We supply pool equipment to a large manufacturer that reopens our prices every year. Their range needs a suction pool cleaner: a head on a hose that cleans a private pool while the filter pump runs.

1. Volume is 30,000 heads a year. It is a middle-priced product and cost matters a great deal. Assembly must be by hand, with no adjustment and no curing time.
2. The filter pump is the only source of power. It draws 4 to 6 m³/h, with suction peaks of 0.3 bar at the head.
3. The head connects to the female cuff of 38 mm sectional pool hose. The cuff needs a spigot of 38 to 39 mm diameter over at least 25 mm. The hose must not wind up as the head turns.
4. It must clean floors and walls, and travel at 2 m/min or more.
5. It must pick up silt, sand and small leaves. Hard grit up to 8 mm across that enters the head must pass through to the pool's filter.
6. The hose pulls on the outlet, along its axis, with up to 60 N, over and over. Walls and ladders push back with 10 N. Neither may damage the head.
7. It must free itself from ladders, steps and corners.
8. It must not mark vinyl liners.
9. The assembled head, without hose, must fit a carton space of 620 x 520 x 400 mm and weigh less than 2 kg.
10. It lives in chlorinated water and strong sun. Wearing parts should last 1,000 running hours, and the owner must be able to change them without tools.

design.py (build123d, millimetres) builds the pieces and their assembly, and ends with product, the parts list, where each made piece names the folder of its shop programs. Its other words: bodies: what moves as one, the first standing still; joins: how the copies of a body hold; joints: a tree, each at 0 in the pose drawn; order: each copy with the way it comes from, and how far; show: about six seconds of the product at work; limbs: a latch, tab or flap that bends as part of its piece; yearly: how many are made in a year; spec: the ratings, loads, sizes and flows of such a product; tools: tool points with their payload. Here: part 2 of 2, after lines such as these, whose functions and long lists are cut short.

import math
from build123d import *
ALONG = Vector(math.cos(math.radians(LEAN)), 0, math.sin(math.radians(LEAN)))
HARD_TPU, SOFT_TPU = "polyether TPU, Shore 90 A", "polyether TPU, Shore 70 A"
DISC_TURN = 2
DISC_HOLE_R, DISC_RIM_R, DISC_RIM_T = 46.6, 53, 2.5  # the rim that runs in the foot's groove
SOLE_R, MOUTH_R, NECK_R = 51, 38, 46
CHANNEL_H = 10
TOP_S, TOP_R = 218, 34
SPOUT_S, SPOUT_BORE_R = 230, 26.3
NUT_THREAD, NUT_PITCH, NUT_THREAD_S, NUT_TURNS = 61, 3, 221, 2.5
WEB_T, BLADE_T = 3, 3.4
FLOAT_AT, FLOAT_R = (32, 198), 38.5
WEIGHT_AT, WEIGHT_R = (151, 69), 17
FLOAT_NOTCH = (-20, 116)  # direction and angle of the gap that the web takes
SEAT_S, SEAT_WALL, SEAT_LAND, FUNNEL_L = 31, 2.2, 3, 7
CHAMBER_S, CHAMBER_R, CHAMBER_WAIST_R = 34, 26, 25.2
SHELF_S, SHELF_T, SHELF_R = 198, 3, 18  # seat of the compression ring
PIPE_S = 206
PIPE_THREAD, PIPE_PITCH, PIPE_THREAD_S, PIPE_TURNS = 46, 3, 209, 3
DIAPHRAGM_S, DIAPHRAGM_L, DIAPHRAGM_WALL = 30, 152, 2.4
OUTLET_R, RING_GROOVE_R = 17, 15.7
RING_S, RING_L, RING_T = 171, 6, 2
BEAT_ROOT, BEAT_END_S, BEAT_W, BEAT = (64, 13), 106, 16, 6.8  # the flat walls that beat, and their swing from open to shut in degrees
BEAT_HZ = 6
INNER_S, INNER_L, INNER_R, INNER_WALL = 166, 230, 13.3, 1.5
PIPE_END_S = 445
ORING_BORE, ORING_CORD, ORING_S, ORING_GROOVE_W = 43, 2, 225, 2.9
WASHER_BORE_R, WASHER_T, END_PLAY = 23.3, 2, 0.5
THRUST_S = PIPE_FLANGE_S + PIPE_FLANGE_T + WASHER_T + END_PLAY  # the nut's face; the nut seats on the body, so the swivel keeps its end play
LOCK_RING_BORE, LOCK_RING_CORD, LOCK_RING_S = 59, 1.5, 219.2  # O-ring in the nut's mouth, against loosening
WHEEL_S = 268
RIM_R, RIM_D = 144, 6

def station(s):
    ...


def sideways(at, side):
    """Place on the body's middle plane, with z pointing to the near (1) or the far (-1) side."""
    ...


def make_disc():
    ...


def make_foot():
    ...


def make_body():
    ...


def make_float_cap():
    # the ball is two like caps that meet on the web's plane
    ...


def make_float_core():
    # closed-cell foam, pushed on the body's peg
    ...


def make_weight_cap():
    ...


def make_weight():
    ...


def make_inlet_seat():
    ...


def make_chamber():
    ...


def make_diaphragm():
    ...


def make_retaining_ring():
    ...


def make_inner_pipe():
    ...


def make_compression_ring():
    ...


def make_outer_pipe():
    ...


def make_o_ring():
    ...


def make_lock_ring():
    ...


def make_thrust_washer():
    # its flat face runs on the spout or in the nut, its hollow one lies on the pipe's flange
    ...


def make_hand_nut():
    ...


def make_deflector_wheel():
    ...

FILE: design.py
if __name__ == "__main__":
    float_cap, float_core, weight_cap, thrust_washer = make_float_cap(), make_float_core(), make_weight_cap(), make_thrust_washer()
    assembly = Compound(children=[
        Rot(0, 0, DISC_TURN) * make_disc(),  # Disc-1
        Location() * make_foot(),  # Foot-1
        Location() * make_body(),  # Body-1
        *[sideways(FLOAT_AT, side) * Pos(0, 0, WEB_T / 2) * float_core for side in (1, -1)],  # Float core
        *[sideways(FLOAT_AT, side) * Rot(0, 0, side * FLOAT_NOTCH[0]) * float_cap for side in (1, -1)],  # Float cap
        sideways(WEIGHT_AT, 1) * make_weight(),  # Weight-1
        *[sideways(WEIGHT_AT, side) * Pos(0, 0, WEB_T / 2) * weight_cap for side in (1, -1)],  # Weight cap
        station(SEAT_S) * make_inlet_seat(),  # Inlet seat-1
        station(CHAMBER_S) * make_chamber(),  # Chamber-1
        station(DIAPHRAGM_S) * make_diaphragm(),  # Diaphragm-1
        station(RING_S) * make_retaining_ring(),  # Retaining ring-1
        station(INNER_S) * make_inner_pipe(),  # Inner pipe-1
        station(SHELF_S + SHELF_T) * make_compression_ring(),  # Compression ring-1
        station(PIPE_S) * make_outer_pipe(),  # Outer pipe-1
        station(ORING_S) * make_o_ring(),  # O-ring-1
        station(SPOUT_S) * thrust_washer,  # Thrust washer-1
        station(THRUST_S - END_PLAY) * Rot(180, 0, 0) * thrust_washer,  # Thrust washer-2
        station(LOCK_RING_S) * make_lock_ring(),  # Lock ring-1
        station(TOP_S) * make_hand_nut(),  # Hand nut-1
        station(WHEEL_S) * Rot(0, 0, 90) * make_deflector_wheel(),  # Deflector wheel-1
    ])


def point(s):
    return list(station(s).position)


def screwed(copy, pitch, turns, travel):
    return {"put": [copy], "path": [list(ALONG * pitch * turns), list(ALONG * travel)], "lead": pitch, "at": point(0)}


def made(name, material, finish, **more):
    return {name: {"folder": name.lower().replace(" ", "_"), "material": material, "finish": finish, **more}}


WHITE, GREY, DARK = "#f2f4f7 plastic", "#828385 plastic", "#5c5f64 plastic"
UP, DOWN, NEAR, FAR = list(ALONG), list(-ALONG), [0, -1, 0], [0, 1, 0]
CASSETTE = ["Chamber-1", "Diaphragm-1", "Retaining ring-1", "Inner pipe-1", "Compression ring-1", "Outer pipe-1", "O-ring-1", "Thrust washer-1", "Thrust washer-2"]

product = {
    "name": "Suction pool cleaner",
    "yearly": 30000,
    "pieces": {
        **made("Disc", "TPU", "#8b8b90 plastic", grade=HARD_TPU),
        **made("Foot", "TPU", DARK, grade=HARD_TPU),
        **made("Body", "ASA", WHITE),
        **made("Float core", "foam", "white foam"),
        **made("Float cap", "PP", WHITE),
        **made("Weight", "stainless steel 316", "stainless steel"),
        **made("Weight cap", "PP", WHITE),
        **made("Inlet seat", "ASA", "#2e3034 plastic"),
        **made("Chamber", "PP", GREY),
        **made("Diaphragm", "TPU", "#d9d66a plastic", grade=SOFT_TPU),
        **made("Retaining ring", "PP", WHITE),
        **made("Inner pipe", "PP", WHITE),
        **made("Compression ring", "PP", WHITE),
        **made("Outer pipe", "ASA", GREY),
        "O-ring": {"bought": f"ORING {ORING_BORE}x{ORING_CORD}", "material": "rubber EPDM"},
        **made("Thrust washer", "acetal (POM)", WHITE),
        "Lock ring": {"bought": f"ORING {LOCK_RING_BORE}x{LOCK_RING_CORD}", "material": "rubber EPDM"},
        **made("Hand nut", "PP", GREY),
        **made("Deflector wheel", "PP", WHITE),
    },
    "bodies": {
        "disc": ["Disc-1"],
        "head": ["Foot-1", "Body-1", "Float core-1", "Float core-2", "Float cap-1", "Float cap-2", "Weight-1", "Weight cap-1", "Weight cap-2", "Inlet seat-1", "Lock ring-1", "Hand nut-1"],
        "cassette": CASSETTE,
        "wheel": ["Deflector wheel-1"],
    },
    # The hand nut and the outer pipe hold by their moulded threads; the squeezed O-rings keep them from working loose.
    "joins": [
        ["Foot-1", "Body-1", "snap"], ["Inlet seat-1", "Body-1", "snap"],
        *[[f"{cap}-{n}", "Body-1", "snap"] for cap in ("Float cap", "Weight cap") for n in (1, 2)],
        *[[f"Float core-{n}", "Body-1", "press"] for n in (1, 2)],
        ["Lock ring-1", "Body-1", "press"], ["Hand nut-1", "Lock ring-1", "press"], ["O-ring-1", "Outer pipe-1", "press"], ["Chamber-1", "O-ring-1", "press"],
        ["Diaphragm-1", "Chamber-1", "press"], ["Inner pipe-1", "Diaphragm-1", "snap"], ["Retaining ring-1", "Diaphragm-1", "snap"],
        ["Compression ring-1", "Inner pipe-1", "snap"],  # a collet: it drops into the pipe's groove, and the outer pipe's cone holds it shut
        ["Deflector wheel-1", "Outer pipe-1", "snap"],  # the barbs hold the wheel only along the pipe, and it spins freely
    ],
    "joints": [
        {"name": "disc turn", "type": "hinge", "on": "disc", "moves": "head", "at": [0, 0, CHANNEL_H + DISC_RIM_T / 2], "axis": [0, 0, 1]},
        {"name": "hose swivel", "type": "hinge", "on": "head", "moves": "cassette", "at": point(SPOUT_S), "axis": UP},
        {"name": "wheel", "type": "hinge", "on": "cassette", "moves": "wheel", "at": point(WHEEL_S), "axis": UP},
    ],
    # The diaphragm is the drive: fast water draws its two flat walls together, the flow stops, and they spring open again.
    "limbs": [{"name": name, "of": "Diaphragm-1", "range": [0, BEAT], "axis": [0, -side, 0], "at": [side * BEAT_ROOT[1], 0, BEAT_ROOT[0] - DIAPHRAGM_S],
               "box": [[min(side, side * OUTLET_R), -BEAT_W / 2, BEAT_ROOT[0] - DIAPHRAGM_S], [max(side, side * OUTLET_R), BEAT_W / 2, BEAT_END_S - DIAPHRAGM_S]]}
              for name, side in (("diaphragm lower wall", 1), ("diaphragm upper wall", -1))],
    "order": [
        {"put": ["Body-1"]},
        {"put": ["Float core-1"], "from": NEAR, "travel": 40},
        {"put": ["Float core-2"], "from": FAR, "travel": 40},
        {"put": ["Float cap-1"], "from": NEAR, "travel": 50},
        {"put": ["Float cap-2"], "from": FAR, "travel": 50},
        {"put": ["Weight cap-2"], "from": FAR, "travel": 50},
        {"put": ["Weight-1"], "from": NEAR, "travel": 80},
        {"put": ["Weight cap-1"], "from": NEAR, "travel": 50},
        {"put": ["Inlet seat-1"], "from": DOWN, "travel": 100},
        {"put": ["Foot-1"], "from": [0, 0, -1], "travel": 30},
        {"put": ["Lock ring-1"], "from": UP, "travel": 20},
        {"group": "pipe", "steps": [{"put": ["Outer pipe-1"]}, {"put": ["Thrust washer-1"], "from": DOWN, "travel": 35}, {"put": ["O-ring-1"], "from": DOWN, "travel": 30}]},
        {"group": "cassette", "steps": [
            {"put": ["Diaphragm-1"]},
            {"put": ["Retaining ring-1"], "from": UP, "travel": 20},
            {"put": ["Inner pipe-1"], "from": UP, "travel": 30},
            {"put": ["Chamber-1"], "from": UP, "travel": 400},
            {"put": ["Compression ring-1"], "from": UP, "travel": 230},
            screwed("@pipe", PIPE_PITCH, PIPE_TURNS + 1, 230),
        ]},
        {"put": ["@cassette"], "from": UP, "travel": 220},
        {"put": ["Thrust washer-2"], "from": UP, "travel": 230},
        screwed("Hand nut-1", NUT_PITCH, NUT_TURNS + 1, 240),
        {"put": ["Deflector wheel-1"], "from": UP, "travel": 210},
        {"put": ["Disc-1"], "from": [0, 0, -1], "travel": 40},
    ],
    "show": [
        {"move": {"disc turn": 5 * k, "hose swivel": -5 * k, "wheel": 10 * k, "diaphragm lower wall": BEAT * (k % 2), "diaphragm upper wall": BEAT * (k % 2)},
         "seconds": 0.5 / BEAT_HZ, "steady": True}
        for k in range(1, 73)
    ],
    "tools": [{"on": "Foot-1", "at": [0, 0, 0], "payload_kg": 0}],  # the mouth: what it picks up passes on to the pool's filter
    # No motor and no wiring: the pool's pump draws 4 to 6 m3/h through sole, diaphragm, inner pipe and hose.
    "spec": {
        "size": [556, 460, 349],
        "grams": 1600,
        # the 0.3 bar is suction, at the peak of a beat
        "flows": [{"of": "water", "bar": 0.3, "in": [-SOLE_R, 0, CHANNEL_H / 2], "out": point(PIPE_END_S - 5), "bore": 9}],
        "loads": [{"on": "Outer pipe-1", "newtons": 60, "way": UP, "at": point(PIPE_END_S)},  # the hose's jerk at each beat
                  {"on": "Deflector wheel-1", "newtons": 10, "way": [-1, 0, 0], "at": list((station(WHEEL_S) * Pos(RIM_R, 0, 0)).position)}],  # the push against a wall
    },
}
